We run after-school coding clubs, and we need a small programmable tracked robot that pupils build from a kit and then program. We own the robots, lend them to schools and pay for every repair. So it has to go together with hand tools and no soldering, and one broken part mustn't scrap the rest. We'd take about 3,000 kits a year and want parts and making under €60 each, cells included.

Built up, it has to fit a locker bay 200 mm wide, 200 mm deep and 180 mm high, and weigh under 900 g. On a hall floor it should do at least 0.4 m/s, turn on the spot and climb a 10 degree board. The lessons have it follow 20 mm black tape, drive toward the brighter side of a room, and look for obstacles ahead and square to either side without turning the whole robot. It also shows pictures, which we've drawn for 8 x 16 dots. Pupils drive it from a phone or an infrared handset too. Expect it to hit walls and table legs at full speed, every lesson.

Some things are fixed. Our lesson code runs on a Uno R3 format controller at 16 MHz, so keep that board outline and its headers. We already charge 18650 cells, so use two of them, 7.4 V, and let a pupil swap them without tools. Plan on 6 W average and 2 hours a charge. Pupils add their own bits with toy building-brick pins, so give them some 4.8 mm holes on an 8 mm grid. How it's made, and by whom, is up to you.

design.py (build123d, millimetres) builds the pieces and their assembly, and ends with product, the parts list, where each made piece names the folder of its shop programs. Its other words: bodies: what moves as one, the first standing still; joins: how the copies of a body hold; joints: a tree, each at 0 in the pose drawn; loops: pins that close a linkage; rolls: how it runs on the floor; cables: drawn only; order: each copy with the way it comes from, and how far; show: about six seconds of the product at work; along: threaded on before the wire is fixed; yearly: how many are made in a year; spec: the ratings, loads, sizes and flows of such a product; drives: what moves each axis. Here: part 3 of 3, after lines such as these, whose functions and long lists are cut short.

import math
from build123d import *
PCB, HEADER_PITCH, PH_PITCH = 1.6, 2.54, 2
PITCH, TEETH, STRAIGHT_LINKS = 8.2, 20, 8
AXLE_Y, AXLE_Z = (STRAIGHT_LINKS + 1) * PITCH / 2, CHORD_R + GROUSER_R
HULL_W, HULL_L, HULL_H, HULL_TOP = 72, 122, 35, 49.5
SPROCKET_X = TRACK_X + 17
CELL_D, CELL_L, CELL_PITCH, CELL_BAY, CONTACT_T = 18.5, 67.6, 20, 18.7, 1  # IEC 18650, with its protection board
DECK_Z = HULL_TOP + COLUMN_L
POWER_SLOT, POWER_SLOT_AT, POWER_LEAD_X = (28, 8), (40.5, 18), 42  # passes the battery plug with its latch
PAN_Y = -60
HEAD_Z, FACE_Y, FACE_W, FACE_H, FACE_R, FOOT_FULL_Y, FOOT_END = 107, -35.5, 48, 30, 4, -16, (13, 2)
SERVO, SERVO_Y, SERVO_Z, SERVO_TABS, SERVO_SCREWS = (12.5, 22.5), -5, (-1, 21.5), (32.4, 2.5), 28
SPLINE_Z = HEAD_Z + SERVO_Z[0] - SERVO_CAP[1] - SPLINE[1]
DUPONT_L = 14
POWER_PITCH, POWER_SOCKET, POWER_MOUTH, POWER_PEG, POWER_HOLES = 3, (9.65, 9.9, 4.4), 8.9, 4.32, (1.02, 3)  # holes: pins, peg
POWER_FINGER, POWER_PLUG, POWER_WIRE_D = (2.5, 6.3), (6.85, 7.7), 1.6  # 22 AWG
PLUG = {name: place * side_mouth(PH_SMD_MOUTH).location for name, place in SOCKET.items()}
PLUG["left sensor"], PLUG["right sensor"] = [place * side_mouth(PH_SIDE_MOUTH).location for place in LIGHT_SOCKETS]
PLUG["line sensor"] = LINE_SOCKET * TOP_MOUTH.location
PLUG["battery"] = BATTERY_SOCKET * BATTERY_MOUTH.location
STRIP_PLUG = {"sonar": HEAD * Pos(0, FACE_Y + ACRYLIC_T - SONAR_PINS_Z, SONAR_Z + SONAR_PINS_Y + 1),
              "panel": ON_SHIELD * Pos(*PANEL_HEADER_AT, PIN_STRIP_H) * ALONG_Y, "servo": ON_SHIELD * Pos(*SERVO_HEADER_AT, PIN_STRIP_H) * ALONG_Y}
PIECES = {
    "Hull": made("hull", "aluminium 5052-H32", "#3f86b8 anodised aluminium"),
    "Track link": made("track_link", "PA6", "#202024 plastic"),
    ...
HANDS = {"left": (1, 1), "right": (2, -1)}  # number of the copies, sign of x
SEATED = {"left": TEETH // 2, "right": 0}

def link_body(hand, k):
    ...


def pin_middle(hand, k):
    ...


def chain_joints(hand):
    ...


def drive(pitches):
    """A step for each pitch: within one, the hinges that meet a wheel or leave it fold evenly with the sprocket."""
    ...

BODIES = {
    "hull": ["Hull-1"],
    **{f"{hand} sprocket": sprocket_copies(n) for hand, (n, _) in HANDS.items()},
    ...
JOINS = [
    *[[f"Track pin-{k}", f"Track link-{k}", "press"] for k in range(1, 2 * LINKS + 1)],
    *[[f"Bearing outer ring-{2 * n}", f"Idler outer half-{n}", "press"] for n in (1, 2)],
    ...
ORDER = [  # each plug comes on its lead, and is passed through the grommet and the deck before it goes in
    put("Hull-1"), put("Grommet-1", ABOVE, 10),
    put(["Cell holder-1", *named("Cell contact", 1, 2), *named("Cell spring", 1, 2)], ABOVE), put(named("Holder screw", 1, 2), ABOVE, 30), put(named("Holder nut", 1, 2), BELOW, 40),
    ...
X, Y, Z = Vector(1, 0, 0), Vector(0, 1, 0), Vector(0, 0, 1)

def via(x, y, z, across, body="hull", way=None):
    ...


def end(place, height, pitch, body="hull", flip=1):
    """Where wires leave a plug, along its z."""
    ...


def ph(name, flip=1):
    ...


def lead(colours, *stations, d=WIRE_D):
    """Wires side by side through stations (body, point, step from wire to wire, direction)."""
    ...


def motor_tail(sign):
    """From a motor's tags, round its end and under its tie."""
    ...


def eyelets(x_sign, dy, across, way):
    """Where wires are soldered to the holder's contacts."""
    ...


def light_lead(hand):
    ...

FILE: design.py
# Supply rails
#   Battery, 7.4 V: two protected 18650 cells > 22 AWG lead with its own 5 A plug > resettable fuse (holds 2 A, trips by 4 A) > two MOSFETs, which the shield's
#     slide switch (the only stop) turns on > both converters. About 1 A driving, 2.8 A with both motors stalled, 3.4 A for the moment that the servo stalls too
#   Motor rail, 5.7 V at most, 5 A: the shield's larger converter > both H-bridges, 3 A with both motors stalled. At full duty a motor gets 5.5 V at its rated load, and 5 V stalled
#   Servo rail, 5 V, 2 A: the shield's smaller converter > servo (0.85 A stalled) and, through a diode, the logic rail
#   Logic rail, 4.7 to 5 V, 0.35 A: from that diode, from USB or from the controller's jack (7 to 9 V) > controller, sonar, LED panel, line and light sensors, radio and
#     infrared receiver, which so are always powered together. The diode keeps USB and jack from the servo, the motors and the cells
# Loads and inputs
#   Controller: ATmega328P, clocked at 16 MHz by a ceramic resonator
#   Left motor: its own DRV8212P H-bridge (4 A peak) on D4, D6, left motor lead. Right motor: another on D2, D5, right motor lead
#     The right motor faces the other way, and its bridge's inputs are crossed: like signals drive both tracks the same way
#     A motor stalls at 1.5 A, and a 0.75 A resettable fuse cuts off one that stays jammed; the motors' plugs bear 2 A
#   Servo and its potentiometer: D10 through 1 k, servo lead. Sonar: D12, D13, sonar lead. LED panel: A4, A5, panel lead
#   Line sensor: D11, D7, D8, line lead. Light sensors: A1, A2, light leads. Radio: D0, D1, infrared receiver: D3, and the spare socket: D9, all on the shield
CABLES = [
    *lead("black", eyelets(-1, -CELL_PITCH / 2, Y, Y), eyelets(-1, CELL_PITCH / 2, Y, -Y), d=POWER_WIRE_D),  # puts the cells in series
    # The battery's and the motors' leads go down between the USB socket and the jack, and leave both free for their plugs
    *lead("red black", eyelets(1, 0, Y * CELL_PITCH, Z), via(43, 33.5, 70, Y * 8), via(45.5, 30, 78, X * 0.8 + Y * 2), via(43, 26, 86, X * 1.3 + Y * 0.6),
          via(POWER_LEAD_X, 25, DECK_Z + 1.5, X * 1.35, way=Z), via(45, 23.5, 103, X - Y), via(46.5, 23.7, 113.5, Y * -1.4),
          end(PLUG["battery"], POWER_PLUG[1], POWER_PITCH, flip=-1), d=POWER_WIRE_D),
    *lead("red black", *motor_tail(1), via(-4.6, -20, 30.5, Z), via(-5.6, -12, 37, (Z - Y) * 0.7), via(-4, -6.5, HULL_TOP - 1, -Y, way=Z),
          via(0, -2, 68, -Y), via(14, 7, 80, -Y), via(34, 10, 81, -Y), via(POWER_LEAD_X, 12, DECK_Z + 1.5, -Y, way=Z), via(45, 12.5, 103, (-X - Y) * 0.7), via(45, 12, 114.5, -X),
          via(44, 5, 120, -X), via(42.5, -2, 120.4, (Y * 0.5 - X) * 1.1), ph("left motor")),
    *lead("red black", *motor_tail(-1), via(3.5, 18, 30, Z), via(3, 2, 35, (Z + X) * 0.7), via(2.5, -5, HULL_TOP - 1, X, way=Z),
          via(4, 2, 65, X + Y * 0.3), via(15, 11, 76, Y * 1.3), via(34, 16, 79, Y), via(POWER_LEAD_X, 18, DECK_Z + 1.5, Y, way=Z), via(45, 17.5, 104, Y), via(43.5, 16.5, 116, Y), ph("right motor")),
    *lead("black red green blue white", ph("line sensor"), via(0, -10.5, HULL_TOP - 1, X, way=Z), via(2, -14, 70, X), via(5.5, -17, DECK_Z + 1.5, X), via(11.5, -22, 104, X), via(14, -23, 115, X), ph("line")),
    *lead("black red blue white", ph("panel"), via(0, -72, 62, X), via(0, -55, 63, X), via(0, -34, 65, X), via(0, -21, 76, X), via(-3, -19, DECK_Z + 1.5, X, way=Z), via(-6.5, -19, 108, X),
          via(-6.5, -17.5, 128, X), via(-11, 0, 141, X), via(-17, 20, 143, (X + Y) * 0.7), end(STRIP_PLUG["panel"], DUPONT_L, HEADER_PITCH)),
    *light_lead("left"), *light_lead("right"),
    *lead("black green blue red", end(STRIP_PLUG["sonar"], DUPONT_L, HEADER_PITCH, "head"), via(1, -83, 153.3, X * 1.5, "head"), via(2, -66, 152, X * 1.3, "head"),
          via(4, -44, 142, X * 1.2), via(1, -29.5, 126, X * 1.3), ph("sonar")),
    *lead("brown red orange", via(0, PAN_Y + SERVO_Y + SERVO[1] / 2, HEAD_Z + SERVO_Z[1] - 3.5, X, "head", Y), via(-3, -37, 123, X), via(-10, -31, 111, (X + Y) * 0.7),  # the loop is the pan's slack
          via(-19, -31, 119, Y), via(-20, -19, 135, (X + Y) * 0.7), via(-17, -4, 137, X), via(-19.5, 16, 146, X), via(-22.5, 26, 142, (X + Y) * 0.7), end(STRIP_PLUG["servo"], DUPONT_L, HEADER_PITCH)),
]

product = {
    "name": "Programmable tracked robot tank kit",
    "yearly": 3000,
    "pieces": PIECES,
    "bodies": BODIES,
    "joins": JOINS,
    "joints": [
        *[{"name": f"{hand} track", "type": "hinge", "on": "hull", "moves": f"{hand} sprocket", "at": [sign * SPROCKET_X, -sign * AXLE_Y, AXLE_Z], "axis": [1, 0, 0]} for hand, (_, sign) in HANDS.items()],
        *[{"name": f"{hand} idler", "type": "hinge", "on": "hull", "moves": f"{hand} idler", "at": [sign * SPROCKET_X, sign * AXLE_Y, AXLE_Z], "axis": [1, 0, 0]} for hand, (_, sign) in HANDS.items()],
        {"name": "head pan", "type": "hinge", "on": "hull", "moves": "head", "at": [0, PAN_Y, SPLINE_Z], "axis": [0, 0, 1], "range": [-90, 90]},
        *chain_joints("left"), *chain_joints("right"),
    ],
    # The last pin closes each track. The sprocket's teeth drive its links, and these turn the free idler by its rim
    "loops": [{"between": [link_body(hand, k - 1), link_body(hand, k)], "at": pin_middle(hand, k), "axis": [1, 0, 0]} for hand, k in SEATED.items()],
    "drives": [
        *[{"joint": f"{hand} track", "by": [f"Gearmotor-{n}", f"Gearmotor shaft-{n}"], "rated": 0.07, "peak": 0.25, "speed": 1200} for hand, (n, _) in HANDS.items()],  # unloaded, with 5 V at the motor
        {"joint": "head pan", "by": ["Servo-1", "Servo output-1"], "rated": 0.04, "peak": 0.13, "speed": 500},
    ],
    "rolls": {"along": [0, -1, 0], "wheels": [["left track", "Sprocket half-2"], ["right track", "Sprocket half-4"]], "driven_by": "left track"},  # it stands on its tracks' grousers, and also steers by running them apart
    "cables": CABLES,
    "order": ORDER,
    "show": [
        {"light": True, "seconds": 0.4}, *drive(range(1, TEETH // 2 + 1)), {"move": {"head pan": 80}, "seconds": 0.7},
        {"move": {"head pan": -80}, "seconds": 1.2}, {"move": {"head pan": 0}, "seconds": 0.7}, *drive(reversed(range(TEETH // 2))),
    ],
    "spec": {"volts": 7.4, "watts": 6, "run_hours": 2, "grams": 720, "size": [181, 172, 162]},
}
